**To:** design group
**From:** engineering manager, clinical engineering
**Subject:** kick-off, telemedicine robot with an ultrasound arm

Our cardiologists cover several outlying clinics. They need a wheeled robot that stands beside the couch, shows the doctor's face and scans the patient's heart by remote control. We build it for our own wards, two a year.

**Scanning**
- The probe presses or carries 40 N (4 kg) at any reach, and gives way by 5 mm at most under that force.
- It reaches 700 mm beyond the platform's side, 850 mm above the floor, pointing straight down, and turns 150° each way about its own axis.
- The arm must be able to move out of the patient's way while the probe stays put.
- The clinics' scanner rides along: 313 x 389 x 62 mm, 5.4 kg, 24 V, 120 W, with its plug on top. The probe's head is 36 x 28 mm. Probe, lead and plug come off whole.

**Moving and talking**
- Platform within 800 x 800 mm, with everything that sticks out; whole robot 100 kg at most.
- 0.9 m/s on level floors, and ramps of 1:12. It must notice people and furniture all round.
- The screen's middle stays between 1,100 and 1,450 mm high, and turns 80° to either side.
- Two hours on a 24 V battery. The charger stays on the wall.

**Safety**
- It stands firm with the arm stretched out under full load.
- There is a stop button on each side. When power goes, the arm must not fall, and staff must be able to lift the probe off by hand.

**Surroundings:** heated rooms, ultrasound gel, wiping with disinfectant.

**Making:** our own prototype workshop builds it, with two technicians on assembly. Steel moulds and press tools are out at this volume, and our largest printer takes 250 mm.

## Design

## What 40 N does at full stretch

I set upper arm, forearm and tool at 468, 345 and 140 mm, with the probe's tip 80 mm ahead along its own axis. Stretched straight, the tip lies 468 + 345 + √(140² + 80²) = 974 mm from the shoulder. The offsets between the axes can add about 20 mm, so 40 N gives 40 N m there. The arm's own weight, about 7 kg centred 0.52 m out (estimate), adds 36 N m. The shoulder must hold 76 N m.

The shoulder's centre is 1,025 mm high and 265 mm to the side. For a vertical probe at 850 mm the wrist hangs 95 mm below the shoulder: √(813² − 95²) + 140 = 947 mm out, or 884 mm past the skirt at 328 mm.

## Main choices

| Question | Chosen | Alternative | Why it loses |
|---|---|---|---|
| Drive | two wheels at mid-length, four castors | driven wheels near one end | turning on the spot sweeps about 600 mm radius instead of 409 |
| Wheel mounting | sprung swing arms | rigid | a 1:12 ramp's foot or crest shifts the floor by 255/12/2 = 11 mm at mid-length, so the wheels or the castors lift |
| Arm axes | seven | six | the elbow can't move while the probe stays put |
| Arm gearing, except the probe's spin | strain wave | planetary | half a degree of play is 8.5 mm at the probe |
| Joint sizes | three | the shoulder's size throughout | 0.88 kg more of bought parts at each of A5 and A6 adds 13 N m, and 89 exceeds the shoulder's 84 |

The arm leaves the left side of a round torso, so the scanner stands on the right of the deck as a counterweight.

## Six joints from three cartridges

Each cartridge holds a frameless motor, strain wave set, crossed roller bearing, spring-applied brake and absolute encoder. Rated torque is motor torque × ratio × 0.7, rounded down.

| Joints | Needed, N m | Motor gives | Reducer | Brake × ratio |
|---|---|---|---|---|
| A1, A2 shoulder | 76 | 84 | 87 | 99 |
| A3 upper arm roll | 38 (40 N at 0.60 m, plus weight) | 47 | 52 | 51 |
| A4 elbow | 30 (40 N at 0.51 m, plus weight) | 47 | 52 | 51 |
| A5, A6 wrist | 7.6 (40 N at 0.16 m, plus weight) | 8.5 | 10 | 14 |

A7 only spins the probe. Forty newtons at the head's edge, 18 mm out, is 0.7 N m against 4.

With the arm straight out, about 87 N m tilts A1's bearing: 40 N at 1.05 m, plus weight. On a 64 mm roller circle that loads it with 2 × 87/0.064 = 2.7 kN, to be checked against its static rating. The upper-arm beam is 20 mm deep and about 31 mm wide beside its cover screws: 47 N m gives about 23 MPa. Stiffness rules, so the yoke is a ribbed channel and two cheeks brace the shoulder bracket.

A six-axis force sensor sits between wrist and tool. The tip lies 122 mm from its middle, so it sees 4.9 N m of its 10.

## Staying upright and staying put

A swivelled castor touches the floor as little as 223 mm from the middle. With the arm out sideways the centre of mass moves about 70 mm (estimate): 800 N × 0.153 m = 122 N m. The sprung wheels take off about 50, leaving 72 against 40 N × 1.02 m = 41. If the 40 N pulls outward and down at 45° it makes 58, and a centre of mass only 18 mm further out than estimated would use up the difference. A 4.5 kg steel block therefore sits on the right of the chassis, 228 mm from the middle: it adds 44 N × 0.45 m = 20 N m, which makes 92.

Each spring gives 0.80 N/mm × 60 mm = 48 N, or 71 N at the wheel through the 208:140 lever. With the unit's own weight that is about 113 N a wheel. At a friction of 0.5 the two wheels resist only 29 N m of slewing, while 40 N at the probe makes 50. All four castors therefore lock, wheel and swivel, during the examination. They carry about 618 N and resist some 102 N m. The skirt ends 115 mm above the floor so that a foot reaches their pedals.

The column is a 100 x 80 x 4 box section. At the probe, 40 N bends it by about 0.25 mm when it acts downward, and twists it by about 0.5 mm when it acts level.

## Making two a year

| Pieces | Material | Process | What it asks of the shape |
|---|---|---|---|
| Chassis, deck plate, torso floor and roof | aluminium 6061 | laser-cut, tapped | flat outlines, stock thickness |
| Arm links, swing arms | aluminium 6061 | milled | open pockets, inside radii |
| Cartridge rings, motor sockets | aluminium 6061 | turned, drilled | round, with pilots |
| Clamp rings | aluminium 7075 | turned | a rim sprung against the bearing |
| Shafts, axles, probe sleeve | stainless 303 | turned; some hobbed | gears open at one end |
| Ballast | steel bar | sawn, tapped, painted | a plain block |
| Skirt | ABS, 5 mm | laser-cut; corners bent hot | one large radius |
| Deck, dish, torso bands and tops | ABS | vacuum-formed | draft, one-sided forms |
| Column casing | aluminium 5052 | laser-cut, bent | two halves |
| Arm and head covers | PETG | printed, painted | within 250 mm, so the upper arm's covers are split |

Bought: motors, reducers, bearings, brakes, encoders, sensors, wheels, castors, computers, heat sinks, thermal switches, battery, monitor and cameras.

## Power, stops and release

Two stop buttons feed a two-channel safety relay, which drops two contactors in series; the motors go dead and every brake closes. A small separate battery can open the brakes of A4 to A6, but only while a button on the column and one on the wrist are both held. A1 to A3 stay braked, or the arm would fall.

Two 270° laser scanners at opposite corners look out through a 20 mm slit in the skirt.

## Harness outside the arm

The rotor shafts are solid, so cables run outside in a 20 mm sleeve and, from the forearm on, a 10 mm braid. Free loops take up the joints' motion; one loop of the braid serves both A5 and A6. The head's cables rise through the pan spindle's 25 mm bore, which passes an HDMI plug. The probe's lead snaps into slit clips.

## Assembly and service

1. Chassis, wheel units, castors, battery, ballast and electronics; then ledge frame and deck plate.
2. Column; then skirt, ledges and deck.
3. Torso with A1 and its boards.
4. Arm from shoulder to wrist. Three screws and a pin hold each cartridge together on the bench, and six screws hold it in its link.
5. Torso bands, roof with pan drive, neck and head.

The probe enters its 37 mm sleeve head first from behind, between two inserts, so it comes off with lead and plug whole.

## Check against the brief

| Target | Verdict |
|---|---|
| 40 N at any reach | to be tested; the joints' torque isn't shown to suffice yet: A1 and A2 are tightest at 76 of 84 N m, under a tenth to spare on an estimated weight. The arm's weight with the deeper beam has to be worked out, and the bearings' ratings are still to be checked |
| 5 mm give | missed so far; about 3 mm estimated for the links alone, and column, reducers, bearings and tyres add to it. The full sum has to be worked out, and from it how much deeper the upper-arm beam must be. It must grow upward, as the forearm turns close beneath it; that loads A1 and A2 more and swells the covers |
| 700 mm past the side, probe down | met, 884 mm |
| Probe turns 150° | met, 170° |
| Arm moves while the probe stays put | met, seventh axis |
| Scanner and probe fit; lead comes off whole | scanner and lead met, 62 mm and a 3 mm pad in a 65.5 mm cradle; the probe's 36 x 28 mm head passes the 37 mm sleeve only if its corners are as round as drawn, so it must be measured before the sleeve is bored |
| 800 x 800 mm | met, 693 mm with pedals swung outward |
| 100 kg | about 86.2 kg estimated; to be weighed |
| 0.9 m/s | met, 1.1 m/s (105 rpm on 200 mm wheels) |
| 1:12 ramp | to be tested; by calculation 70 N, plus rolling drag, against about 95 N of grip with the wheels drooped; 12 mm rise and 19 mm droop for 11 |
| Notices obstacles all round | missed as protection for people, as the laser scanners aren't safety-rated; the noticing itself is to be tested, as slit webs cast narrow shadows |
| Screen 1,100 to 1,450 mm, 80° | met, 1,244 to 1,316 mm over the tilt range, 90° |
| Two hours | to be tested; 960 Wh leaves 286 W for drives, brakes, boards and cameras beside 194 W for the ultrasound scanner, computers, monitor and laser scanners. The charger stays on the wall: met, by a charging socket at the deck's rear |
| Stands firm | to be tested; by calculation 92 against 41 N m with the load hanging, and against 58 if the 40 N pulls outward and down at 45°. A centre of mass 40 mm further out than estimated would use that up, so its place is to be checked when the robot is weighed |
| Stops, holding, lifting off | provided; to be tested |
| Gel and disinfectant | a lip seal guards the probe's gears; paint and bare plastics to be tested |

Weak spots, all still open:
- The 75 mm castors suit level floors and ramps, not 10 mm door sills; whether the clinics have any is still to be asked.
- The laser scanners report to the computer, not to the safety relay. Safety-rated ones must cut the wheels' drives directly and leave the arm live, with fields that shrink at a crawl so that the robot can still draw up to the couch; their room under the ledge frame, the slit's height and the stopping distance have to be worked out.
- A power stage overheats if all three of its drives stay near their peaks: about 10 W (estimate) would warm its 10 K/W heat sink by 100 K. Lasting load at the rated currents makes about 3 W and 30 K, which the bare board couldn't shed. At 85 °C a thermal switch on the board cuts the safety relay's supply and every motor stops, or the other joints would drive on against the braked ones. The heat sink is 15 mm high and leaves 10 mm of air below the next board; the controllers must limit the time near the peaks, and the temperatures are to be tested.
- The sleeve's loop at the elbow has only a few millimetres to spare at the end of travel; it must be tried over the joints' whole range, and lengthened or clipped elsewhere if it pulls tight.

The model below doesn't have the deeper beam or the safety-rated laser scanners yet; release waits for both.

design.py (build123d, millimetres) builds the pieces and their assembly, and ends with product, the parts list, where each made piece names the folder of its shop programs. Its other words: bodies: what moves as one, the first standing still; joins: how the copies of a body hold; joints: a tree, each at 0 in the pose drawn; stops: copies that meet at the end of a range; couples: gears, screws, belts and cables; rolls: how it runs on the floor; springs: their two ends; cables: drawn only; order: each copy with the way it comes from, and how far; show: about six seconds of the product at work; along: threaded on before the wire is fixed; yearly: how many are made in a year; spec: the ratings, loads, sizes and flows of such a product; drives: what moves each axis; tools: tool points with their payload. Part 1 of 6:

FILE: design.py
"""Telemedicine robot: sprung two-wheel platform, column, round torso, pan and tilt head, seven-axis ultrasound arm."""
import math
from bisect import bisect
from collections import defaultdict
from contextlib import contextmanager
from functools import cache
from itertools import accumulate
from types import SimpleNamespace as Sizes

from build123d import *


# ---------------------------------------------------------------- axes and pose
COLUMN_Y = 50  # the column, torso and pan axis stand this far behind the wheels' axle
SHOULDER_Z, SHOULDER_AHEAD, SHOULDER_OUT = 1025, 25, 292  # A1's height, its angle forward, and where A2 crosses it
A1_FACE, A2_FACE, A3_BEHIND, A3_FACE = -66, 34, 60, 78  # output faces from the shoulder's centre, and A3's offset along A2
UPPER_ARM, CRANK, A4_FACE, ELBOW_DROP = 468, 94, -11, 62
FOREARM, A5_FACE, A6_FACE = 345, 192, 44
PROBE_DROP, PROBE_TIP = 140, 80
NECK_AHEAD, TILT_Z, TILT_IN_HEAD = 114, 1226, (18, 20)
POSE = Sizes(a1=24, a2=9, a3=-5, a4=-104, a5=44, a6=-19, a7=0, pan=16, tilt=18)
RANGE = Sizes(a1=(-120, 120), a2=(-100, 100), a3=(-120, 120), a4=(-135, 0), a5=(-150, 150), a6=(-185, 15), a7=(-170, 170), pan=(-90, 90), tilt=(-20, 40))
OVERRUN, RUN_OUT = 2, 3  # so far past a range's end its switch trips, and so far the covers keep their gap
SWITCH_REACH = Sizes(arm=4, pan=5, tilt=4.8)  # a magnet trips its end switch from so far to the side

COLUMN = Pos(0, COLUMN_Y, 0)
TORSO = COLUMN * Rot(0, 0, -SHOULDER_AHEAD)  # x along A1
SHOULDER = TORSO * Pos(SHOULDER_OUT, 0, SHOULDER_Z) * Rot(POSE.a1, 0, 0)  # y along A2
YOKE = SHOULDER * Rot(0, POSE.a2, 0)
UPPER = YOKE * Pos(0, A3_BEHIND, 0) * Rot(POSE.a3, 0, 0)  # x along A3, z along A4
AT_ELBOW = Pos(UPPER_ARM, -CRANK, 0)
FORE = UPPER * AT_ELBOW * Rot(0, 0, POSE.a4) * Pos(0, 0, -ELBOW_DROP)  # x along A5
WRIST = FORE * Rot(POSE.a5, 0, 0) * Pos(FOREARM, 0, 0)  # y along A6
HAND = WRIST * Rot(0, POSE.a6, 0)  # x along the probe
PAN = COLUMN * Rot(0, 0, POSE.pan)
NECK = PAN * Pos(0, -NECK_AHEAD, TILT_Z)  # x along the tilt axis
TILTED = NECK * Rot(POSE.tilt, 0, 0)
HEAD = TILTED * Pos(0, *TILT_IN_HEAD).inverse()

# ---------------------------------------------------------------- outer shape
WALL, SEAM = 2.4, 0.4  # printed covers, and the gap between two covers
SKIRT = Sizes(w=656, l=660, r=135, low=115, top=290, t=5, seam_y=165)  # a foot reaches the castors' pedals under it; below the ledge
SLIT = Sizes(low=222, top=242, web=20, corner_web=70)  # the laser scanners look out through it all round
LEDGE = Sizes(t=10, wide=46, edge=6, corner_screws=((25, 280), (160, 280), (278, 205)), side_screws=((290, -95), (290, 95)))  # its screws lie under the deck
DECK = Sizes(w=600, l=580, r=140, low=301, top=380, edge=10, draft=3, t=3.2, collar=232, collar_r=34, collar_top=400, collar_edge=7)
CASING = Sizes(w=180, d=133, r=18, low=386, top=832, t=1.52, screw_y=20, screw_z=(450, 790))
CAP = Sizes(w=194, d=147, r=25, low=826, top=868, neck=(156, 126), neck_top=890, bar=(172, 23), bar_z=846, tab=(56, 5), screw_z=852)
GRILLE = Sizes(w=76, h=110, r=9, z=740, pitch=7, hole=3, t=1.6)
BAND = Sizes(low=(190, 928), mid=(213, 1030), top=(204, 1100), t=3, panel=72)  # radius and height
TOP = Sizes(r=190, low=1102, top=1141, edge=8, draft=5, t=2.65, screws=((45, 130), (70, 30)))
DISH = Sizes(rim=(184, 926), foot=(124, 892), t=3, screws=((92, 0), (-92, 0), (0, 100), (0, -100)))
FACE = Sizes(y=-42, chin=-36, chin_w=190, brow=213, brow_w=244, back=74, heel=30, rim=3, screen=(144, 190), screen_z=94)
BROW = Sizes(y=-48, low=215, top=284, w=248, back=92, r=14, lens_x=93, lens_z=263, depth_z=233)  # the camera hood
HOOD = Sizes(front=318, back=256, y0=-264, y1=-188, low=400, top=426, wall=4, edge=3)
SCANNER = Sizes(x0=-186, x1=-124, lid=16, y0=-85, y1=228, top=772)
BALL = Sizes(r=66, flat=-70, corner=15, front=-50, joint=-40, rear=32, step=(41, -60), tower=31, seam=-77, tip=-106, window=(12, 11, -13, 47))  # the shoulder housing
ELBOW = Sizes(r=46, low=-16, top=18, cap_r=41, cap_h=9, crown=(33, 6), tail=(60, 17), rib=16, heading=157.5)
FORE_R, BARREL = 44.5, Sizes(r=46, top=45, waist=-21, foot=(30, -54))
PALM = Sizes(r=38, half=41, low=-52, heel=(-44, -52), nape=(-58, -18), strip=20, tail_r=23, tail=90, tail_dip=22, edge=7, lamp=(42, 15), lamp_z=-34)  # the wrist housing
BLUE = Sizes(low=-124, low_x=-15, half=27.5, bulge_r=19.5, bulge_x=-86, blend=(-34, 25), step=(-28, 23), screw_x=(-1, 12), screw_z=-116, collar_r=29)
LINK = Sizes(inner=42, outer=60, r=31, cap_r=27, dent=((-90, -20, 3), (-50, 0, 3), (-90, 20, 3)), dent_deep=2.4)  # the wrist's one-sided arm
# Rows of the lofted covers: x, y from and to, z from and to, fullness.
YOKE_ROWS = [(-54, 20, 48, -18, 18, 2.6), (-42, 16, 55, -37, 37, 2.8), (-24, 13, 61, -48, 48, 3), (5, 12, 72, -52, 52, 3), (42, 13, 95, -50, 50, 2.8), (A3_FACE + 1, 14, 106, -47, 47, 2.7)]
UPPER_ROWS = [(A3_FACE + 2, -45, 45, -45, 45, 2), (146, -45, 45, -45, 45, 2), (196, -35, 34, -34, 34, 2.2), (245, -34, 21, -20, 22, 3), (310, -54, 1, -15, 18, 3.6), (380, -88, -27, -15, 17, 4), (UPPER_ARM - 14, -126, -54, -15, 16, 4)]
LINK_ROWS = [(A5_FACE - FOREARM, -44, 44, -44, 44, 2), (-122, -44, 48, -44, 44, 2.3), (-88, -44, 58, -39, 39, 4), (-45, -44, 59, -32, 32, 7), (-4, -44, 59, -29, 29, 8)]
SCOOP = ((60, LINK.inner), (-98, LINK.inner, 34), (-122, -60), (60, -60))  # room for the wrist housing to swing
UPPER_SPLIT = 290  # the upper arm's covers are longer than the printer

# ---------------------------------------------------------------- platform, column and torso inside
THIN, PLATE, THICK = 3.04, 6.35, 9.53  # stock aluminium plate
CHASSIS = Sizes(w=640, l=644, r=127, z=150)
CHASSIS_TOP = CHASSIS.z + PLATE
CASTOR = Sizes(d=75, w=25, h=100, plate=(77, 67, 2.5), holes=(61.5, 51.5), trail=30, hub=32, pedal=(-45, -19.75, -90), out=85)  # pedal: its rivet and its tip; out: along the diagonal from the centre of the skirt's corner
PAD = (80, 70, CHASSIS.z - CASTOR.h)
WHEEL = Sizes(d=200, w=40, track=520, web=8, pcd=44, flange=58)
SWING = Sizes(x=208, t=27, hub_r=38, pivot=(140, -10), pivot_r=14, heel=(36, 55.5), seat=(-68, -12), pcd=62, spacer=18, stops=(-4.9, 7.9))  # from the wheel's axis; it rises 12 and drops 19
LUG = Sizes(half=24, screws=16)
SPRING = Sizes(wire=2, outer=30, coils=9, free=116, seat=3)  # 70 N on each wheel besides its own unit: enough to drive, and the castors keep the rest to stand on
SPRING_FITTED = CHASSIS.z - WHEEL.d / 2 - SWING.seat[1] - 2 * SPRING.seat
WHEEL_MOTOR = Sizes(d=52, gearbox=65, motor=(50, 78), tail=(46, 32), flange=(74, 6), pilot=32, shaft=(12, 32), key=(4, 20, 7.5))
POST = Sizes(d=25, x=150, y=(-70, 165), top=355)
DECK_PLATE = Sizes(half=175, y0=-95, y1=190, tongue=(90, -245))
DECK_PLATE_TOP = POST.top + THICK
DECK_SCREWS = Sizes(hood=((-70, -226), (70, -226)), cradle=((-155, -30), (-155, 120)), rack=((140, -30), (140, 120)))
RACK = Sizes(x=140, w=28, y0=-86, y1=240, h=46, t=4, r=6)
STOP_X, STOP_Y = 235, -16
REAR_DECK = Sizes(x=40, y=240, buttons={"reset": -78, "wheel release": -114}, lead=(-150, 250))  # main switch and charging socket, two push buttons, and the scanner's leads
BATTERY = Sizes(size=(256, 170, 165), y=115, strap=40, t=1.5)
BALLAST = Sizes(size=(115, 100, 50), holes=(65, 50), place=Pos(-227.5, 154, CHASSIS_TOP))  # behind the right wheel, against the arm's pull to the left
CORE = Sizes(w=100, d=80, wall=4, foot=200, foot_pitch=85, head=(142, 110), head_pitch=(60, 40))
FLOOR = Sizes(r=184, z=930)
FLOOR_TOP = FLOOR.z + PLATE
ROOF = Sizes(r=200, z=BAND.top[1] - PLATE)
TORSO_POST = Sizes(d=16, places=((-128, 112), (-128, -112)))
SHOULDER_PLATE = Sizes(t=12, w=150, screws=(-58, -24, 24, 58))
WEB = Sizes(t=12, y=3, tail=(-64, 22), nose=62, floor_x=(-55, 57, 88, 120), roof_x=(76, 120), plate_z=(948, 965, 1083), notch=(92, 44))  # notch: round A1's motor
BOARD = Sizes(l=130, w=80, t=2, holes=(120, 70), first=8, pitch=25, r=3, supply=(-56, 0), link=(59, 0), second_link=(-14, -33),
              feed=(-57, -21), ports=((-38, 30), (-2, 30), (34, 30)), spare=(24, -31),  # a power stage's plugs: its 24 V, its three drives, and the brake release with the fused spare 24 V
              axes=[(x, 32) for x in (46, 30, 14, -4, -20, -36)], bus=((22, -34), (37, -34)))  # a logic board's: three encoders for each link, and CAN in and out
HEAT_SINK = Sizes(size=(76, 37, 15), base=4, pitch=7, gap=5, switch=(-44, 0))  # on each power stage, between its plugs; the thermal switch lies beside it
# Bought boxes: length, width and height; each has a lug with an M4 hole at both ends.
BOXES = {"Computer": (150, 130, 52), "Arm computer": (150, 46, 125), "Fuse block": (84, 46, 32), "Converter": (110, 50, 36), "Safety relay": (90, 23, 100), "Contactor": (60, 45, 55), "Fuse holder": (50, 34, 22),
         "Precharge unit": (50, 34, 26), "Precharge relay": (50, 24, 55), "Audio amplifier": (80, 50, 25), "Shunt regulator": (100, 60, 36), "Release battery": (100, 60, 42)}
LASER = Sizes(out=95, screws=31)  # along the diagonal from the centre of the skirt's corner
LEDGE_FRAME = Sizes(z=SKIRT.top - THIN, opening=(556, 536, 220), post=20, post_out=36)  # carries all that lies above the slit; its posts stand in the scanners' blind quarters

# ---------------------------------------------------------------- neck and tool inside
MODULE = 1
PAN_GEARS, TILT_GEARS, PROBE_GEARS = (28, 84), (20, 60), (44, 46)  # pinion and wheel
PAN_DRIVE = Sizes(gear_z=1106, face=8, plate=(-110, 148), housing=(50, 69, 30), pcd=60, top_pcd=60, bearing=(30, 42, 7), bore=25, pilot=35, switch_r=37)  # the bore passes an HDMI plug
PAN_PLATE_Z = PAN_DRIVE.gear_z + PAN_DRIVE.face
CHEEK = Sizes(x=40, t=10, r=18, foot=(18, 60), screws=(27, 50), motor_angle=75, switch=(14, -45))
HEAD_PLATE = Sizes(y=-19, lugs=((90, 45), (102, 190)), brow_lug=(110, 233), hub=(28, 8))
HEAD_MOTOR = Sizes(d=36, gearbox=44, motor=(36, 50), tail=(34, 16), pilot=22, pcd=28, shaft=(8, 27))
PAN_MOTOR = Sizes(**vars(HEAD_MOTOR) | {"shaft": (8, 19)})
PROBE_MOTOR = Sizes(d=32, gearbox=38, motor=(29, 42), tail=(26, 8), pilot=14, pcd=24, shaft=(6, 16))
SENSOR = Sizes(d=45, top=-40, h=16, pcd=38, tool_pcd=32, gap=1)  # the gap keeps the two housings from bridging the sensor
TOOL = Sizes(x0=-12, x1=23, half=20, top=SENSOR.top - SENSOR.h - 4, spigot=(20, 12), gear_x=25, face=7, bearing=(40, 50, 6), bore=37, ring=54, rear=-20, nose=42, switches=(28.5, 26))
NOSE_SEAL = Sizes(d=47, w=4, x=34)  # closes the gears off from the patient
MOTOR_DROP = PROBE_DROP - MODULE * sum(PROBE_GEARS) / 2
BEAM = Sizes(x=192, root=(20, 18, 16), holes=(13, 11), low=-9, top=11, half=18, path=((245, -6), (310, -26), (380, -57)), cover=((200, 0), (272, -14), (318, -29), (392, -62)))


# ---------------------------------------------------------------- the three sizes of joint cartridge
WAVE_WASHER = Sizes(t=0.2, high=0.9, free=1.9)  # 20 N on the rotor's bearings, and room for the stack's tolerances


def past_end(radius, reach):
    """The angle from a range's end to its end switch."""
    return OVERRUN + round(math.degrees(reach / radius))


def cartridge(**sizes):
    """Adds the heights along the axis: the circular spline seats on z = 0, the output lies below and the motor above."""
    j = Sizes(**sizes)
    j.cup = j.proud + j.w - j.length  # the flexspline's output face
    j.race = j.cup - 2.5  # top of the output bearing
    j.race_low = j.race - j.bearing[2]
    j.face = j.race_low - 6  # the output face
    j.rim = j.w - 2  # top of the gear housing
    j.shield = j.w + j.proud + 0.8
    j.mount = j.shield + 5  # the face that seats on the link
    j.front = j.shield + 1.5  # the rotor's front bearing, which is fixed both ways
    j.stack = j.shield + max(8, 4 + j.turns)
    j.floor = j.stack + j.motor[1] + j.turns + 1
    j.back = j.floor + 6
    j.rear = j.floor - WAVE_WASHER.high  # the rotor's rear bearing
    j.tail = j.back + j.brake[1] + 4
    j.barrel = j.motor[0] + 5
    j.lead_r = j.brake[0] / 2 + 2.4
    j.switches = [(high - low) / 2 + past_end(j.retainer[0] / 2, SWITCH_REACH.arm) for low, high in j.ranges]
    return j


# The reducers' faces and holes are those of the high-torque cup sets CSG-25, -20 and -14. gear is their rating; rated is the motor's torque times the ratio, at 70% efficiency.
# dowel: diameter, length and circle of the two pins between hub and link. key: a DIN 6885 A key's width and length, and its depths in shaft and hub.
# cap: the front bearing's boss, its cap, and the circle and thread of the cap's screws. retainer: its screws' circle, number and first angle; they lie between the end switches.
J25 = cartridge(size=25, ratio=160, od=85, w=10, pcd=75, n=16, m=4, length=37, pitch_d=63.5, boss=(40, 20, 5.5), boss_holes=(30, 8, 0), boss_m=6, proud=5.2, hub=25, shaft=11,
                bearing=(50, 80, 13, 64, 5), seal=(58, 68), body=95, collar=99, retainer=(87, 6, 30), tie=92, link=(41, 5), dowel=(4, 12, 44), plug=(22, 10, 12), ranges=(RANGE.a1, RANGE.a2),
                motor=(70, 10, 51, 40), turns=5, shoulder=1.5, balls=(12, 21, 5), brake=(48, 15), gear=87, rated=84, peak=176, speed=45, ball_type=6801, cap=(25, 35, 30, 2.5), key=(4, 10, 2.5, 1.8))
J20 = cartridge(size=20, ratio=160, od=70, w=7.5, pcd=62, n=16, m=3, length=33.5, pitch_d=50.8, boss=(32, 16, 4.5), boss_holes=(24, 8, 0), boss_m=5, proud=4.7, hub=21, shaft=9,
                bearing=(40, 65, 10, 52, 3.8), seal=(46, 56), body=80, collar=82, retainer=(72, 6, 30), tie=76, link=(31, 4), dowel=(3, 10, 35), plug=(18, 5.5, 10), ranges=(RANGE.a3, RANGE.a4),
                motor=(50, 14, 35, 26), turns=4, shoulder=1.2, balls=(12, 21, 5), brake=(39, 10), gear=52, rated=47, peak=92, speed=60, ball_type=6801, cap=(25, 35, 30, 2.5), key=(3, 8, 1.8, 1.4))
J14 = cartridge(size=14, ratio=100, od=50, w=6, pcd=44, n=8, m=3, length=28.5, pitch_d=35.6, boss=(23, 11, 3), boss_holes=(17, 6, 30), boss_m=4, proud=4, hub=14.6, shaft=6,
                bearing=(25, 41, 8, 33, 2.5), seal=(30, 37), body=56, collar=62, retainer=(47.5, 5, 0), tie=56, link=(20, 3), dowel=(2.5, 6, 25), plug=(14, 5.2, 7), ranges=(RANGE.a5, RANGE.a6),
                motor=(40, 10, 25.5, 17), turns=3.6, shoulder=1.1, balls=(8, 16, 5), brake=(30, 10), gear=10, rated=8.5, peak=19, speed=90, ball_type=688, cap=(19, 27, 23, 2), key=None)
FRICTION_SHIM, RETAINER_GAP = 0.2, 0.2  # a shim lies on each face of the clamp ring; the retainer bears on the bearing alone
RACE_NIP = 0.03  # the race shim is picked to stand this much above the friction shim, so the clamp ring grips the inner ring
STACK_SCREW, CLOCK_PIN = (2.5, 20), Sizes(d=3, length=22, depth=5, angle=105)  # they hold and clock a cartridge's three rings
LEAD_IN, PRESS, SLIP = 0.3, 0.02, 0.02  # a pilot bore's chamfer; a dowel's reamed holes lie so much under and over its size
SLIP_BORE = 12.03  # reamed, for 12 mm shafts and pins
TAIL_SHAFT, FLAT = 6, 0.5  # the rotor shaft's end under brake and encoder, and the depth of a driving flat
END_WASHER = Sizes(d=16, t=2.5, gap=0.3)  # a keyed shaft and its journal end so much short of the hub, so the screw clamps hub, spacer and bearing
RING_T, SOCKET_FLANGE, FOOT_T = 8, 8, 9  # the links' plates
PALM_RING, PALM_FOOT = 6, 7
ELBOW_FOOT = Sizes(x=54, half=20, top=18, holes=(11, 10))
LINK_FRAME = Sizes(half=19, t=8, strip=10, knee=-84, cover=((-118, 35), (-50, 49)), side_screw=(-43, 8))
YOKE_HALF, YOKE_SCREWS = 40, (8, 50)
YOKE_RIB = Sizes(t=6, start=(3, 56), top=(68, 85))
BRACKET = Sizes(half=58, foot=49, rear=31, cheek=(34, 10), bore=103)  # cheek: its inner face and its end
CORNER_R = 10  # between a rib and its foot


# ---------------------------------------------------------------- features
PITCH = {2: 0.4, 2.5: 0.45, 3: 0.5, 4: 0.7, 5: 0.8, 6: 1, 8: 1.25}
CLEAR = {2: 2.4, 2.5: 2.9, 3: 3.4, 4: 4.5, 5: 5.5, 6: 6.6, 8: 9}
FLIP, HERE, CUT = Rot(180, 0, 0), Pos(), Mode.SUBTRACT
UP = (Align.CENTER, Align.CENTER, Align.MIN)
DOWN = (Align.CENTER, Align.CENTER, Align.MAX)
X, Y, Z = Vector(1, 0, 0), Vector(0, 1, 0), Vector(0, 0, 1)
FAR = 800


def facing(origin, z, x=None):
    """A place whose z points along z."""
    return Location(Plane(origin, x_dir=x or (Y if abs(Vector(z).X) > 0.99 else X - Vector(z).normalized() * Vector(z).normalized().X), z_dir=z))


def polar(r, angle):
    return r * math.cos(math.radians(angle)), r * math.sin(math.radians(angle))


def circle(pcd, count, z=0, start=0, at=HERE, turn=HERE):
    return [at * Pos(*polar(pcd / 2, start + k * 360 / count), z) * turn for k in range(count)]


def grid(dx, dy, z=0, at=HERE, turn=HERE):
    return [at * Pos(i * dx / 2, k * dy / 2, z) * turn for i in (-1, 1) for k in (-1, 1)]


def level(points, z, turn=HERE):
    return [Pos(x, y, z) * turn for x, y in points]


def lifted(places, by):
    return [place * Pos(0, 0, by) for place in places]


def outline(*corners):
    """A face through corners (x, y); a third number rounds that corner."""
    marks = []
    for k, corner in enumerate(corners):
        p, a, b = (Vector(*c[:2]) for c in (corner, corners[k - 1], corners[(k + 1) % len(corners)]))
        u, v, r = (a - p).normalized(), (b - p).normalized(), corner[2] if len(corner) > 2 else 0
        half = math.acos(u.dot(v)) / 2
        marks.append([p + u * r / math.tan(half), p + (u + v).normalized() * (r / math.sin(half) - r), p + v * r / math.tan(half)] if r else [p])
    return closed(marks)


def hull(*rounds):
    """A face round circles (x, y, r) in anticlockwise order, on their tangents."""
    ways = []
    for a, b in zip(rounds, rounds[1:] + rounds[:1]):
        ways.append(math.degrees(math.atan2(b[1] - a[1], b[0] - a[0]) - math.acos((a[2] - b[2]) / math.dist(a[:2], b[:2]))))
    sweeps = [(ways[k - 1], (ways[k] - ways[k - 1]) % 360) for k in range(len(rounds))]
    return closed([[Vector(x, y) + Vector(*polar(r, first + sweep * f)) for f in ((0, 0.5, 1) if r else (0,))] for (x, y, r), (first, sweep) in zip(rounds, sweeps)])


def closed(marks):
    edges = []
    for mark, following in zip(marks, marks[1:] + marks[:1]):
        edges += [Edge.make_three_point_arc(*mark)] if len(mark) > 1 else []
        edges += [Edge.make_line(mark[-1], following[0])] if (mark[-1] - following[0]).length > 1e-6 else []
    face = Face(Wire(edges))
    return face if face.normal_at().Z > 0 else -face


def rounded(w, l, r, x=0, y=0):
    return outline((x - w / 2, y - l / 2, r), (x + w / 2, y - l / 2, r), (x + w / 2, y + l / 2, r), (x - w / 2, y + l / 2, r))


def inset(face, by):
    return Face(face.outer_wire().offset_2d(-by)) if by else face


def prism(face, low, high, plane=Plane.XY, edge=0, ends=(0, -1)):
    """The face drawn out from low to high along the plane's normal, its ends rounded by edge."""
    solid = Solid.extrude(Pos(0, 0, low) * face, (0, 0, high - low))
    if edge:
        solid = solid.fillet(edge, [e for end in ends for e in solid.edges().group_by(Axis.Z)[end]])
    return plane.location * solid


def slab(face, low, high, plane=Plane.XY, mode=Mode.ADD):
    extrude(plane.offset(low) * face, high - low, dir=plane.z_dir, mode=mode)


def block(x0, x1, y0, y1, z0, z1, mode=Mode.ADD):
    with Locations(((x0 + x1) / 2, (y0 + y1) / 2, (z0 + z1) / 2)):
        Box(abs(x1 - x0), abs(y1 - y0), abs(z1 - z0), mode=mode)


def spun(*corners):
    """A solid round z through corners (diameter, z); a third number chamfers that corner."""
    points = []
    for k, corner in enumerate(corners):
        p, a, b = (Vector(c[0] / 2, c[1]) for c in (corner, corners[k - 1], corners[(k + 1) % len(corners)]))
        points += [p + (q - p).normalized() * corner[2] for q in (a, b)] if len(corner) > 2 else [p]
    return Solid.revolve(Plane.XZ * closed([[p] for p in points]), 360, Axis.Z)


def turned(*corners, at=HERE, mode=Mode.ADD):
    add(at * spun(*corners), mode=mode)


def rod(places, d, length, mode=Mode.ADD):
    """Round bosses that rise from the places."""
    with Locations(*places):
        Cylinder(d / 2, length, align=UP, mode=mode)


def drill(places, d, depth):
    """Holes that sink from the places."""
    with Locations(*places):
        Cylinder(d / 2, depth, align=DOWN, mode=CUT)


def tap(places, m, depth=None):
    """Blind threads, with the tap drill's run-out and point below them."""
    depth, core = depth or 2 * m + 1.5, round(m - PITCH[m] + 0.01, 1)
    end = depth + 2 * PITCH[m]
    with Locations(*places):
        add(spun((0, 0), (m, 0), (m, -depth), (core, -depth), (core, -end), (0, -end - core / 2 * math.tan(math.radians(20)))), mode=CUT)


def long_thread(m):
    """The depth for a screw that goes in over two diameters: the tap's lead lies past its tip."""
    return 2 * m + 3


def ream(places, d, depth):
    """Blind holes for dowels that go in to depth, with the drill's run-out and point below them."""
    core, end = round(d - 0.2, 1), depth + 1.5
    with Locations(*places):
        add(spun((0, 0), (d, 0), (d, -depth - 0.5), (core, -depth - 0.5), (core, -end), (0, -end - core / 2 * math.tan(math.radians(20)))), mode=CUT)


def pilot_bore(place, d, depth):
    """A bore with a lead-in."""
    turned((0, 0), (d + 2 * LEAD_IN, 0), (d, -LEAD_IN), (d, -depth), (0, -depth), at=place, mode=CUT)


def countersink(places, m, depth):
    """Clearance holes for ISO 10642 heads."""
    top = 2.24 * m
    with Locations(*places):
        add(spun((0, 0), (top, 0), (CLEAR[m], (CLEAR[m] - top) / 2), (CLEAR[m], -depth), (0, -depth)), mode=CUT)


def teeth(count, low, high, backlash=0.08):
    """Cuts the gaps of a 20 degree involute gear, a tooth on +x."""
    pitch = MODULE * count / 2
    base, root, tip = pitch * math.cos(math.radians(20)), pitch - 1.25 * MODULE, pitch + 1.02 * MODULE
    involute = lambda r: math.tan(a := math.acos(min(base / r, 1))) - a
    half = lambda r: math.degrees((math.pi * MODULE / 2 + backlash) / 2 / pitch + involute(r) - involute(pitch))
    radii = (root, pitch - 0.2 * MODULE, tip)
    flank = lambda side: [Vector(*polar(r, side * half(r))) for r in radii[::-side]]
    with PolarLocations(0, count, 180 / count):
        add(prism(closed([flank(-1), [Vector(tip + MODULE, 0)], flank(1)]), low, high), mode=CUT)


# ---------------------------------------------------------------- sculpted covers
def section(x, y0, y1, z0, z1, n):
    """The outline across X at x. n: 2 is an ellipse, 6 nearly square."""
    y, half, mid = (y0 + y1) / 2, (y1 - y0) / 2, (z0 + z1) / 2
    turns = [2.4 + k * math.pi / 200 for k in range(400)]
    bent = lambda v: math.copysign(abs(v) ** (2 / n), v)
    fine = [Vector(x, y + half * bent(math.cos(t)), mid + (z1 - mid) * bent(math.sin(t))) for t in turns]
    run = [0, *accumulate((b - a).length for a, b in zip(fine, fine[1:] + fine[:1]))]
    spots = [(bisect(run, s := run[-1] * k / 24) - 1, s) for k in range(24)]
    points = [fine[i] + (fine[(i + 1) % 400] - fine[i]) * ((s - run[i]) / (run[i + 1] - run[i])) for i, s in spots]
    return Wire([Edge.make_spline(points, periodic=True, parameters=list(range(25)))])


def even(rows, count=14):
    """Rows at even steps, on curves that pass through the given ones and never overshoot them."""
    steps = [b[0] - a[0] for a, b in zip(rows, rows[1:])]
    rates = [[(v - u) / h for u, v in zip(a, b)] for a, b, h in zip(rows, rows[1:], steps)]
    slopes = [rates[0], *([2 * p * q / (p + q) if p * q > 0 else 0 for p, q in zip(a, b)] for a, b in zip(rates, rates[1:])), rates[-1]]
    out = []
    for i in range(count):
        s, k = i * sum(steps) / (count - 1), 0
        while k < len(steps) - 1 and s > steps[k]:
            s, k = s - steps[k], k + 1
        t, h = s / steps[k], steps[k]
        out.append([(1 + 2 * t) * (1 - t) ** 2 * a + t * (1 - t) ** 2 * h * p + t * t * (3 - 2 * t) * b + t * t * (t - 1) * h * q for a, b, p, q in zip(rows[k], rows[k + 1], slopes[k], slopes[k + 1])])
    return out


def lofted(rows, wall=0, ends=(-1, 1)):
    """A smooth solid along X through the rows; with a wall, the room inside it, whose two ends are shifted by ends."""
    if wall:
        near = [(rows[max(k - 1, 0)], rows[min(k + 1, len(rows) - 1)]) for k in range(len(rows))]
        rows = [[r[0], *(r[i] + (1 if i % 2 else -1) * wall * math.hypot(1, (b[i] - a[i]) / (b[0] - a[0])) for i in range(1, 5)), r[5]] for r, (a, b) in zip(rows, near)]
        rows[0][0], rows[-1][0] = rows[0][0] + ends[0], rows[-1][0] + ends[1]
    return Solid.make_loft([section(*row) for row in even(rows)])


COVER_SEAT = 2.4  # plastic under a cover screw's head


def hollowed(outer, room, feet, reach=70):
    """A cover with a screw boss on each foot; the feet lie on the frame and point outward."""
    if feet:
        room = room.cut(*[foot * Solid.make_cylinder(4.8, reach) for foot in feet])
    add(outer.cut(room))
    if feet:
        rod(lifted(feet, -0.5), CLEAR[3], COVER_SEAT + 1, CUT)
        rod(lifted(feet, COVER_SEAT), 6.4, reach, CUT)


def keep(way, beyond=SEAM / 2):
    """Keeps what lies further than beyond along way."""
    with Locations(facing(way * beyond, way)):
        Box(3 * FAR, 3 * FAR, 2 * FAR, align=DOWN, mode=CUT)


# ---------------------------------------------------------------- standard parts
def socket_drive(across, top, depth):
    with BuildSketch(Plane.XY.offset(top)) as key:
        RegularPolygon(across / 2, 6, major_radius=False)
    extrude(key.sketch, -depth, mode=CUT)


def make_cap_screw(m, length):
    head, key = {3: (5.5, 2.5), 4: (7, 3), 5: (8.5, 4), 6: (10, 5), 8: (13, 6)}[m]
    with BuildPart() as screw:
        turned((0, -length), (m, -length, 0.1 * m), (m, 0), (head, 0), (head, m, 0.1 * m), (0, m))
        socket_drive(key, m, 0.55 * m)
    return screw.part


def make_button_screw(m, length):
    head, high, key = {3: (5.7, 1.65, 2), 4: (7.6, 2.2, 2.5)}[m]
    with BuildPart() as screw:
        turned((0, -length), (m, -length, 0.1 * m), (m, 0), (head, 0), (head, 0.2 * high), (0.8 * head, 0.7 * high), (0.5 * head, high), (0, high))
        socket_drive(key, high, 0.65 * high)
    return screw.part


def make_countersunk_screw(m, length):
    with BuildPart() as screw:
        turned((0, -length), (m, -length, 0.1 * m), (m, -0.62 * m), (2.24 * m, 0), (0, 0))
        socket_drive({2: 1.3, 2.5: 1.5, 3: 2, 4: 2.5, 5: 3, 6: 4}[m], 0, 0.4 * m)
    return screw.part


def make_set_screw(m, length):
    with BuildPart() as screw:
        turned((0, -length), (m, -length, 0.15 * m), (m, 0), (0, 0))
        socket_drive(m / 2, 0, 0.4 * m)
    return screw.part


def make_tapping_screw(m, length):
    with BuildPart() as screw:
        turned((0, -length), (0.6, -length), (m, 2.3 - length), (m, 0), (5.5, 0), (5.5, 2.4, 0.9), (0, 2.4))
        block(-1.4, 1.4, -0.3, 0.3, 1.2, 3, CUT)
        block(-0.3, 0.3, -1.4, 1.4, 1.2, 3, CUT)
    return screw.part


def make_lock_nut():
    with BuildPart() as nut:
        with BuildSketch():
            RegularPolygon(13 / 2, 6, major_radius=False)
        extrude(amount=6.8)
        rod([HERE], 12.2, 9.2)
        Hole(4)
    return nut.part


def make_standoff(m, length):
    with BuildPart() as standoff:
        with BuildSketch():
            RegularPolygon({3: 5.5, 4: 7}[m] / 2, 6, major_radius=False)
        extrude(amount=length)
        rod([FLIP], m, 2 * m)
        drill([Pos(0, 0, length)], m, 2 * m)
    return standoff.part


def make_disc(d, height):
    with BuildPart() as disc:
        turned((0, 0), (d, 0, 0.15), (d, height, 0.15), (0, height))
    return disc.part


def make_dowel(d, length):
    with BuildPart() as dowel:
        turned((0, 0), (d, 0, 0.1 * d), (d, length, 0.1 * d), (0, length))
    return dowel.part


def make_wave_washer(seat):
    """Three waves, at their working height; it lies in a bearing's seat."""
    rise = (WAVE_WASHER.high - WAVE_WASHER.t) / 2
    rim = lambda d: Edge.make_spline([(*polar(d / 2, angle), rise + rise * math.cos(math.radians(3 * angle))) for angle in range(0, 360, 10)], periodic=True)
    with BuildPart() as washer:
        extrude(Face.make_surface_from_curves(rim(0.8 * seat), rim(seat - 0.4)), WAVE_WASHER.t, dir=Z)
    return washer.part


def make_ring(bore, outside, width, edge=0):
    with BuildPart() as ring:
        turned((bore, 0), (outside, 0, edge), (outside, width, edge), (bore, width)) if edge else turned((bore, 0), (outside, 0), (outside, width), (bore, width))
    return ring.part


def raceway(land, depth, width):
    """The corners of a ball bearing's track, from its land's one end to the other."""
    return (land, 0.3 * width), (land - 2 * depth, 0.4 * width), (land - 2 * depth, 0.6 * width), (land, 0.7 * width)


def make_inner_ring(bore, outside, width):
    """A ball bearing's inner ring."""
    land = bore + 0.32 * (outside - bore)
    with BuildPart() as ring:
        turned((bore, 0, 0.3), (land, 0), *raceway(land, 0.06 * (outside - bore), width), (land, width), (bore, width, 0.3))
    return ring.part


def make_outer_ring(bore, outside, width):  # the balls and shields are drawn as one with it
    land, lip = bore + 0.34 * (outside - bore), bore + 0.7 * (outside - bore)
    with BuildPart() as ring:
        turned((lip, 0), (outside, 0, 0.3), (outside, width, 0.3), (lip, width), (lip, width - 0.4), (land, width - 0.4), *raceway(land, 0.06 * (outside - bore), width)[::-1], (land, 0.4), (lip, 0.4))
    return ring.part


def make_gear_motor_case(motor):
    """The front face lies on z = 0; gearbox, motor and encoder lie below."""
    (motor_d, motor_l), (tail_d, tail_l), gearbox = motor.motor, motor.tail, motor.gearbox
    with BuildPart() as case:
        rod([FLIP], motor.d, gearbox)
        rod([Pos(0, 0, -gearbox) * FLIP], motor_d - 0.4, motor_l)
        rod([Pos(0, 0, -gearbox - motor_l) * FLIP], tail_d, tail_l)
        rod([HERE], motor.pilot - 0.05, 2)
        if motor is WHEEL_MOTOR:
            rod([FLIP], *motor.flange)
            drill(circle(SWING.pcd, 4, start=45), CLEAR[5], motor.flange[1])
        else:
            drill(circle(motor.pcd, 4, start=45), 3, 7)
        drill([Pos(0, 0, 2)], motor.shaft[0] + 0.1, 12)
        drill([Pos(0, 0, -6)], motor.shaft[0] + 4.1, 4)
    return case.part


def make_gear_motor_shaft(motor):
    d, length = motor.shaft
    with BuildPart() as shaft:
        turned((0, -9.9), (d + 4, -9.9), (d + 4, -6.1), (d - 0.02, -6.1), (d - 0.02, length, 0.4), (0, length))
        if motor is WHEEL_MOTOR:
            wide, long, top = motor.key  # a DIN 6885 key, drawn as one with its shaft
            block(0, top, 0.01 - wide / 2, wide / 2 - 0.01, length - 3 - long, length - 3)
        else:
            block(d / 2 - FLAT, d, -d, d, 4, length, CUT)
    return shaft.part


# ---------------------------------------------------------------- joint cartridge
def boss_holes(j, z):
    return circle(j.boss_holes[0], j.boss_holes[1], z, j.boss_holes[2])


def link_holes(j, z):
    """They lie between the flexspline's holes, which come from the hub's other face."""
    _, count, start = j.boss_holes
    return circle(j.link[0], count, z, start + 180 / count, turn=FLIP)


def spline_holes(j, z):
    return circle(j.pcd, j.n, z, 180 / j.n)


def dowel_holes(j, z):
    """They lie between the link's screws."""
    return circle(j.dowel[2], 2, z, j.boss_holes[2], turn=FLIP)


def stack_holes(j, z):
    return circle(j.tie - 1, 3, z, 60)


def clock_hole(j, z):
    return Pos(*polar(j.tie / 2, CLOCK_PIN.angle), z)


def retainer_holes(j, z):
    pcd, count, start = j.retainer
    return circle(pcd, count, z, start, turn=FLIP)


def tie_holes(j, z):
    return circle(j.tie, 6, z, 30)


def brake_holes(j, z):
    return circle(j.brake[0] - 7, 3, z)


def switch_places(j, angles):
    return [Rot(0, 0, side * angle) * Pos(j.retainer[0] / 2, 0, j.race_low - 4) for angle in angles for side in (-1, 1)]


def cap_holes(j, z):
    return circle(j.cap[2], 3, z, 30, turn=FLIP)


def key_place(j):
    """On the floor of the keyseat; z points out of the shaft and x along it."""
    return facing((j.shaft / 2 - j.key[2], 0, (j.w + j.proud) / 2), X, Z)


def key_outline(j):
    wide, long = j.key[:2]
    return hull(((wide - long) / 2, 0, wide / 2), ((long - wide) / 2, 0, wide / 2))


def cam_screw(j):
    return facing((j.shaft / 2 - FLAT + 4, 0, j.w + j.proud / 2 - 0.2), X)


def grease_port(j):
    return facing((j.collar / 2, 0, cam_screw(j).position.Z), X)


def make_gear_housing(j):
    outside, room, step, low = j.bearing[1], round(j.pitch_d + 3), j.rim - 2 * j.m - 6, j.race_low + 1 + RETAINER_GAP
    land = outside - 5  # the shoulder behind the bearing is this bore at most
    shoulder = [(room, j.cup), (land, j.cup), (land, j.race)] if land < room else [(room, j.race)]
    with BuildPart() as housing:
        turned((outside, low, 0.3), (j.body, low, 0.4), (j.body, step), (j.collar, step, 0.4), (j.collar, j.rim, 0.4),
               (j.od + 0.02, j.rim, 0.3), (j.od + 0.02, 0), (room, 0, 0.3), *shoulder, (outside, j.race))
        tap(spline_holes(j, 0), j.m)
        tap(tie_holes(j, j.rim), j.m, long_thread(j.m))
        tap(stack_holes(j, j.rim), STACK_SCREW[0], 9.5)
        ream([clock_hole(j, j.rim)], CLOCK_PIN.d - PRESS, CLOCK_PIN.depth)
        tap(retainer_holes(j, low), 3)
    return housing.part


def make_retainer(j):
    low, seat = j.race_low - 4, j.race_low
    with BuildPart() as retainer:
        turned((j.seal[1], low, 0.3), (j.body, low, 0.3), (j.body, seat + 1), (j.bearing[1] + 0.04, seat + 1, 0.3), (j.bearing[1] + 0.04, seat), (j.seal[1], seat))
        countersink(retainer_holes(j, low), 3, 5)
        drill([place * FLIP for place in switch_places(j, j.switches)], 4.1, 5)  # each joint's end switches take the pair of holes for its range
        drill([place * facing((j.body / 2 - j.retainer[0] / 2, 0, 2.2), X) for place in switch_places(j, j.switches)], 1.6, j.body / 2 - j.retainer[0] / 2)
    return retainer.part


def make_output_hub(j):
    bore, spigot = j.bearing[0], j.boss[1] - 0.02
    with BuildPart() as hub:
        turned((0, j.face), (j.seal[0], j.face, 0.4), (j.seal[0], j.race_low), (bore, j.race_low), (bore, j.race, 0.3), (spigot, j.race), (spigot, j.cup + 2, 0.4), (0, j.cup + 2))
        tap(boss_holes(j, j.race), j.boss_m)
        tap(link_holes(j, j.face), j.link[1], long_thread(j.link[1]))
        ream(dowel_holes(j, j.face), j.dowel[0] - PRESS, j.dowel[1] / 2)
    return hub.part


def make_clamp_ring(j):
    outside, low, high = j.bearing[3] - 3, j.race + FRICTION_SHIM, j.cup - FRICTION_SHIM
    with BuildPart() as ring:
        turned((j.boss[1] + 0.1, low), (outside, low, 0.3), (outside, high, 0.5), (j.boss[1] + 0.1, high))
        drill(boss_holes(j, high), CLEAR[j.boss_m], high - low)
    return ring.part


def make_friction_shim(j):
    """Lets the flexspline's screws carry three times the rated torque without slip."""
    outside = j.bearing[0] - 1
    with BuildPart() as shim:
        turned((j.boss[1] + 0.1, 0), (outside, 0), (outside, FRICTION_SHIM), (j.boss[1] + 0.1, FRICTION_SHIM))
        drill(boss_holes(j, FRICTION_SHIM), CLEAR[j.boss_m], FRICTION_SHIM)
    return shim.part


def make_race_shim(j):
    """Lies round the friction shim, on the output bearing's inner ring."""
    return make_ring(j.bearing[0] - 0.8, j.bearing[3] - 3, FRICTION_SHIM + RACE_NIP)


def make_bearing_shield(j):
    outside, boss, top = j.balls[1], j.cap[0], j.front + 4.8
    with BuildPart() as shield:
        turned((j.od + 0.02, j.rim, 0.3), (j.collar, j.rim, 0.4), (j.collar, j.shield + 2, 0.3), (j.motor[0], j.shield + 2), (j.motor[0], j.shield + 3, 0.3), (boss, j.shield + 3),
               (boss, top, 0.3), (outside, top, 0.3), (outside, j.front), (outside - 2, j.front), (outside - 2, j.shield), (j.od + 0.02, j.shield))
        countersink(cap_holes(j, j.shield), j.cap[3], 3)
        drill(tie_holes(j, j.shield + 2), CLEAR[j.m], j.shield + 2 - j.rim)
        drill(stack_holes(j, j.shield + 2), CLEAR[STACK_SCREW[0]], j.shield + 2 - j.rim)
        drill([clock_hole(j, j.shield + 2)], CLOCK_PIN.d + 0.1, j.shield + 2 - j.rim)
        drill([grease_port(j)], 4, (j.collar - j.od) / 2 + 0.5)  # on the smallest size, the key for the wave generator's set screw also passes here
    return shield.part


def make_bearing_cap(j):
    """Screwed down on the shield; its lip takes the wave generator's thrust toward the motor."""
    (boss, outside, _, m), lip, high = j.cap, j.balls[1] - 2, j.front + 5 - j.shield - 3
    with BuildPart() as cap:
        turned((boss + 0.1, 0, 0.3), (outside, 0, 0.3), (outside, high + 1, 0.3), (lip, high + 1), (lip, high), (boss + 0.1, high))
        drill(cap_holes(j, 0), m, high + 1)
    return cap.part


def make_bearing_spacer(j):
    """Between the wave generator's hub and the front bearing's inner ring."""
    return make_ring(j.balls[0] + 0.1, j.balls[0] + 2.5, j.front - j.w - j.proud)


def make_end_washer():
    with BuildPart() as washer:
        turned((0, 0), (END_WASHER.d, 0, 0.3), (END_WASHER.d, -END_WASHER.t, 0.3), (0, -END_WASHER.t))
        countersink([Pos(0, 0, -END_WASHER.t) * FLIP], 3, END_WASHER.t)
    return washer.part


def make_key(j):
    with BuildPart() as key:
        slab(key_outline(j), 0, j.key[0])
    return key.part


def make_motor_cup(j):
    bore, seat, outside = j.motor[0] + 0.05, j.stack + j.motor[1], j.balls[1] + 0.02  # the rear bearing slides in its seat
    room, lip = j.motor[0] - 2 * j.shoulder + 0.2, round(0.8 * j.balls[1] - 0.5)
    with BuildPart() as cup:
        turned((bore, j.shield + 2, 0.3), (j.collar, j.shield + 2, 0.3), (j.collar, j.mount, 0.3), (j.barrel, j.mount), (j.barrel, j.back, 0.6), (lip, j.back),
               (lip, j.floor + 5), (outside, j.floor + 5), (outside, j.floor, 0.3), (room, j.floor), (room, seat), (bore, seat))
        drill(tie_holes(j, j.mount), CLEAR[j.m], 3)
        countersink(stack_holes(j, j.mount), STACK_SCREW[0], 3)
        drill([clock_hole(j, j.mount)], CLOCK_PIN.d + 0.1, 3)
        drill(brake_holes(j, j.back), 3, 6)
        drill([Pos(*polar(j.lead_r, 60), j.back)], 3.4, 6)  # motor leads
    return cup.part


def make_rotor_shaft(j):
    journal, drum, front, end = j.balls[0], j.motor[3] - 0.03, j.front + 5, j.tail - 1.2
    cam, rotor_top, nose, step = j.shaft - 0.02, j.stack + j.motor[1], END_WASHER.gap if j.key else 0, j.w + j.proud + END_WASHER.gap
    with BuildPart() as shaft:
        turned((0, nose), (cam, nose, 0.3), (cam, step), (journal, step, 0.2), (journal, front), (journal + 2, front), (journal + 2, j.stack), (drum, j.stack, 0.3),
               (drum, rotor_top), (drum + 2, rotor_top), (drum + 2, rotor_top + 1), (journal + 2, rotor_top + 1), (journal + 2, j.rear), (journal, j.rear), (journal, j.rear + 5, 0.3),
               (TAIL_SHAFT - 0.02, j.rear + 5), (TAIL_SHAFT - 0.02, end, 0.3), (0, end))
        if j.key:
            add(key_place(j) * prism(key_outline(j), 0, j.shaft), mode=CUT)
            tap([Pos(0, 0, nose) * FLIP], 3)
        else:
            block(j.shaft / 2 - FLAT, j.shaft, -9, 9, 0, j.w + j.proud - 0.3, CUT)  # for the wave generator's set screw
        block(TAIL_SHAFT / 2 - FLAT, 9, -9, 9, j.back, end, CUT)  # drives brake and encoder
    return shaft.part


def make_circular_spline(j):
    with BuildPart() as ring:
        turned((j.pitch_d + 0.1, 0), (j.od, 0, 0.6), (j.od, j.w, 0.6), (j.pitch_d + 0.1, j.w))  # its fine teeth are drawn smooth
        drill(spline_holes(j, j.w), j.m + 0.5, j.w)
    return ring.part


def make_flexspline(j):
    d, t, (boss, bore, high) = j.pitch_d - 0.4, 0.018 * j.pitch_d, j.boss
    with BuildPart() as cup:
        turned((bore, j.cup), (boss, j.cup), (boss, j.cup + 0.3), (d - t, j.cup + 0.3, 2), (d - t, -1), (d, 0), (d, j.w), (d - 2 * t - 0.6, j.w),
               (d - 2 * t - 0.6, j.cup + 0.3 + t, 1.6), (boss, j.cup + 0.3 + t), (boss, j.cup + high), (bore, j.cup + high))
        drill(boss_holes(j, j.cup + high), CLEAR[j.boss_m], high)
    return cup.part


def make_wave_generator(j):
    d, top = 0.964 * j.pitch_d - 1.2, j.w - 0.3
    with BuildPart() as cam:
        turned((j.shaft, 0), (d, 0, 0.3), (d, top), (0.92 * d, top), (0.92 * d, top / 2), (0.8 * d, top / 2), (0.8 * d, top), (j.hub, top), (j.hub, j.w + j.proud), (j.shaft, j.w + j.proud, 0.3))
        if j.key:
            block(0, j.shaft / 2 + j.key[3], -j.key[0] / 2, j.key[0] / 2, 0, j.w + j.proud, CUT)
        else:
            drill([cam_screw(j) * Pos(0, 0, 9)], 3, 14)
    return cam.part


def make_roller_outer_ring(j):
    _, outside, width, pitch, roller = j.bearing
    mid, h = j.race - width / 2, 0.707 * roller
    with BuildPart() as ring:
        turned((pitch + 0.5, j.race_low), (outside, j.race_low, 0.5), (outside, j.race, 0.5), (pitch + 0.5, j.race), (pitch + 0.5, mid + h), (pitch + 0.5 + 2 * h, mid), (pitch + 0.5, mid - h))
    return ring.part


def make_roller_inner_ring(j):
    bore, _, width, pitch, roller = j.bearing
    mid, h = j.race - width / 2, 0.707 * roller
    with BuildPart() as ring:  # the crossed rollers are drawn as one ridge
        turned((bore, j.race_low, 0.5), (pitch - 0.5, j.race_low), (pitch - 0.5, mid - h), (pitch, mid - h), (pitch + 2 * h, mid), (pitch, mid + h), (pitch - 0.5, mid + h), (pitch - 0.5, j.race), (bore, j.race, 0.5))
    return ring.part


def make_lip_seal(j):
    (bore, outside), low = j.seal, j.race_low - 3.6
    with BuildPart() as seal:
        turned((bore + 1.5, low), (outside, low), (outside, low + 3), (outside - 1.6, low + 3), (outside - 1.6, low + 1), (bore + 3, low + 1), (bore + 1.6, low + 3), (bore, low + 3), (bore, low + 2))
    return seal.part


def make_stator(j):
    (outside, stack, bore, _), coil = j.motor, j.motor[0] - 2 * j.shoulder - 1
    with BuildPart() as stator:
        turned((bore, j.stack), (bore + 2.6, j.stack), (bore + 2.6, j.stack - j.turns, 1), (coil, j.stack - j.turns, 1), (coil, j.stack), (outside, j.stack), (outside, j.stack + stack),
               (coil, j.stack + stack), (coil, j.stack + stack + j.turns, 1), (bore + 2.6, j.stack + stack + j.turns, 1), (bore + 2.6, j.stack + stack), (bore, j.stack + stack))
    return stator.part


def make_rotor(j):
    _, stack, gap, bore = j.motor
    with BuildPart() as rotor:
        turned((bore, j.stack), (gap - 1, j.stack), (gap - 1, j.stack + stack), (bore, j.stack + stack, 0.3))
    return rotor.part


def flatted_bore(low, high):
    with BuildSketch(Plane.XY.offset(low)) as bore:
        Circle(TAIL_SHAFT / 2)
        with Locations((TAIL_SHAFT - FLAT + 0.02, 0)):
            Rectangle(TAIL_SHAFT, TAIL_SHAFT, mode=CUT)
    extrude(bore.sketch, high - low, mode=CUT)


def make_brake_body(j):
    d, h = j.brake
    with BuildPart() as brake:
        turned((10.6, j.back), (d, j.back), (d, j.back + h), (10.6, j.back + h), (10.6, j.back + 3.2), (d - 12, j.back + 3.2), (d - 12, j.back + 1), (10.6, j.back + 1))
        drill(brake_holes(j, j.back + h), CLEAR[3], h)
    return brake.part


def make_brake_disc(j):
    d = j.brake[0] - 13
    with BuildPart() as disc:
        turned((0, j.back + 0.5), (10, j.back + 0.5), (10, j.back + 1.1), (d, j.back + 1.1), (d, j.back + 3.1), (10, j.back + 3.1), (10, j.back + 7), (0, j.back + 7))
        flatted_bore(j.back, j.back + 7)
    return disc.part


def make_encoder_reader(j):
    low = j.tail - 4
    with BuildPart() as reader:
        turned((0, j.tail), (j.brake[0] + 1, j.tail), (j.brake[0] + 1, low), (10.6, low), (10.6, low + 0.5), (15, low + 0.5), (15, j.tail - 0.8), (0, j.tail - 0.8))
        countersink(brake_holes(j, j.tail), 3, 4)
    return reader.part


def make_encoder_wheel(j):
    with BuildPart() as wheel:
        rod([Pos(0, 0, j.tail - 3.2)], 14, 2)
        flatted_bore(j.tail - 4, j.tail)
    return wheel.part

def plug_place(j):
    """Beside the brake; on the largest size, behind the encoder."""
    return Pos(0, 8, j.tail) if j is J25 else Pos(0, j.brake[0] / 2 + 0.8 + j.plug[1] / 2, j.back)


def make_joint_plug(j):  # socket and plug are drawn as one
    long, wide, high = j.plug
    with BuildPart() as plug:
        slab(rounded(long, wide, 1.5), 0, high)
        block(-1, 1, wide / 2 - 0.8, wide, 0, high, CUT)  # keyway
    return plug.part


# Each joint's output face, z into the cartridge and x toward the end switches' magnet: as its housing's link and as its hub's link see it.
def joint(size, switch, housing, hub, ring, grip):
    return Sizes(j=size, switch=size.switches[switch], housing=housing * Pos(0, 0, -size.face), hub=hub * Pos(0, 0, -size.face), ring=ring, grip=grip)


A6_CLOCK = 180 + sum(RANGE.a6) / 2
A1 = joint(J25, 0, facing((SHOULDER_OUT + A1_FACE, 0, SHOULDER_Z), -X, Z), facing((A1_FACE, 0, 0), -X, Z), SHOULDER_PLATE.t, FOOT_T)
A2 = joint(J25, 1, facing((0, A2_FACE, 0), -Y, X), facing((0, A2_FACE, 0), -Y, X), RING_T, FOOT_T - 1)
A3 = joint(J20, 0, facing((A3_FACE, 0, 0), X, Z), facing((A3_FACE, A3_BEHIND, 0), X, Z), SOCKET_FLANGE, FOOT_T - 1)
A4 = joint(J20, 1, facing((0, 0, ELBOW_DROP + A4_FACE), -Z, polar(1, ELBOW.heading - sum(RANGE.a4) / 2)), AT_ELBOW * facing((0, 0, A4_FACE), -Z, polar(1, ELBOW.heading)), RING_T, FOOT_T - 1)
A5 = joint(J14, 0, facing((A5_FACE, 0, 0), -X, Y), facing((A5_FACE - FOREARM, 0, 0), -X, Y), SOCKET_FLANGE, 7)
A6 = joint(J14, 1, Rot(0, -A6_CLOCK, 0) * facing((0, A6_FACE, 0), -Y, X), facing((0, A6_FACE, 0), -Y, -X), PALM_RING, FOOT_T)


def tie_screws(a):
    return [a.housing * place for place in tie_holes(a.j, a.j.mount + a.ring)]


def hub_screws(a):
    return [a.hub * place for place in link_holes(a.j, a.j.face - a.grip)]


def magnet_place(a):
    return a.hub * Pos(a.j.retainer[0] / 2, 0, a.j.face + 1)


def housing_seat(a):
    """The pilot bore, tie holes and pin hole with which a link takes a cartridge's housing."""
    pilot_bore(a.housing * Pos(0, 0, a.j.mount) * FLIP, a.j.barrel + 0.2, a.ring)
    drill(tie_screws(a), CLEAR[a.j.m], a.ring)
    drill([a.housing * clock_hole(a.j, a.j.mount + a.ring)], CLOCK_PIN.d + 0.1, a.ring)


def hub_seat(a):
    """The recess, screw and dowel holes and magnet pocket with which a link takes a cartridge's output hub."""
    pilot_bore(a.hub * Pos(0, 0, a.j.face + 1), a.j.seal[0] + 0.1, 1)
    drill(hub_screws(a), CLEAR[a.j.link[1]], a.grip)
    drill([a.hub * place for place in dowel_holes(a.j, a.j.face - a.grip)], a.j.dowel[0] + SLIP, a.grip)
    drill([magnet_place(a)], 4.1, 3)


# ---------------------------------------------------------------- arm frames
SIDE = Plane((0, 0, 0), x_dir=X, z_dir=-Y)  # sketches in x and z, drawn out toward -y
END = Plane((0, 0, 0), x_dir=Y, z_dir=X)  # sketches in y and z, drawn out toward +x
A2_RING = J25.mount - J25.face - A2_FACE  # along -y
A4_RING = ELBOW_DROP + A4_FACE + J20.face - J20.mount
A6_RING = J14.mount - J14.face - A6_FACE
LID_FEET = [facing((x, -A2_RING - RING_T, z), -Y) for x, z in (polar(47, a) for a in (0, 120, 240))]
BALL_FEET = [facing((0, -19, side * BRACKET.half), Z * side) for side in (1, -1)]
YOKE_FEET = {side: [facing((x, A2_FACE + 3.5, side * YOKE_HALF), Z * side) for x in YOKE_SCREWS] for side in (1, -1)}
BEAM_FEET = {side: [facing((x, y, side * BEAM.root[1] if x < BEAM.x + BEAM.root[2] else BEAM.top if side > 0 else BEAM.low), Z * side) for x, y in BEAM.cover] for side in (1, -1)}
CAP_FOOT = AT_ELBOW * Pos(*polar(ELBOW.tail[0], ELBOW.heading), BEAM.top)
A5_FLANGE = A5_FACE + J14.face - J14.mount - SOCKET_FLANGE / 2
FORE_FEET = {side: [facing((ELBOW_FOOT.x - 5, side * ELBOW_FOOT.half, 0), Y * side), facing((A5_FLANGE, side * J14.collar / 2, 0), Y * side)] for side in (1, -1)}
LINK_FEET = {side: [facing((x, y, side * LINK_FRAME.half), Z * side) for x, y in LINK_FRAME.cover] for side in (1, -1)}
PALM_FEET = {side: [facing((x, side * 22, SENSOR.top + PALM_FOOT / 2), Y * side) for x in (-22, 24)] for side in (1, -1)}
PALM_FEET[-1].append(facing((polar(28.5, A6_CLOCK + 60)[0], -A6_RING - PALM_RING, polar(28.5, A6_CLOCK + 60)[1]), -Y))
SENSOR_SCREWS = circle(SENSOR.pcd, 3, SENSOR.top + PALM_FOOT, 30)
SPIGOT_SCREWS = circle(SENSOR.tool_pcd, 3, TOOL.top, 90, turn=FLIP)
TOOL_FEET = {side: [facing((x, side * TOOL.half, BLUE.screw_z), Y * side) for x in BLUE.screw_x] for side in (1, -1)}
BLUE_FEET = {side: [facing((17, side * TOOL.half, -74), Y * side)] for side in (1, -1)}
TOOL_LOCK = facing((0, -TOOL.spigot[0] / 2 + 1 - 8, TOOL.top - 7), -Y)
ON_PROBE = facing((0, 0, -PROBE_DROP), X, Z)  # z along the probe
ON_PROBE_MOTOR = facing((TOOL.x1 - 5, 0, -MOTOR_DROP), X, Z)
A3_END, A5_END = BEAM.x - A3.housing.position.X, A5.housing.position.X - ELBOW_FOOT.x
SOCKETS = {20: Sizes(a=A3, end=A3_END, m=5, holes=BEAM.holes[::-1], dowel=(4, 12, 28), window=(32, 23)), 14: Sizes(a=A5, end=A5_END, m=4, holes=ELBOW_FOOT.holes, dowel=(3, 10, 22), window=(28, 23))}
LINK_SIDE_FOOT = facing((LINK_FRAME.side_screw[0], A6_FACE + 1 + LINK_FRAME.strip, LINK_FRAME.side_screw[1]), Y)


def socket_screws(s):
    return grid(2 * s.holes[0], 2 * s.holes[1], s.end - 6, turn=FLIP)
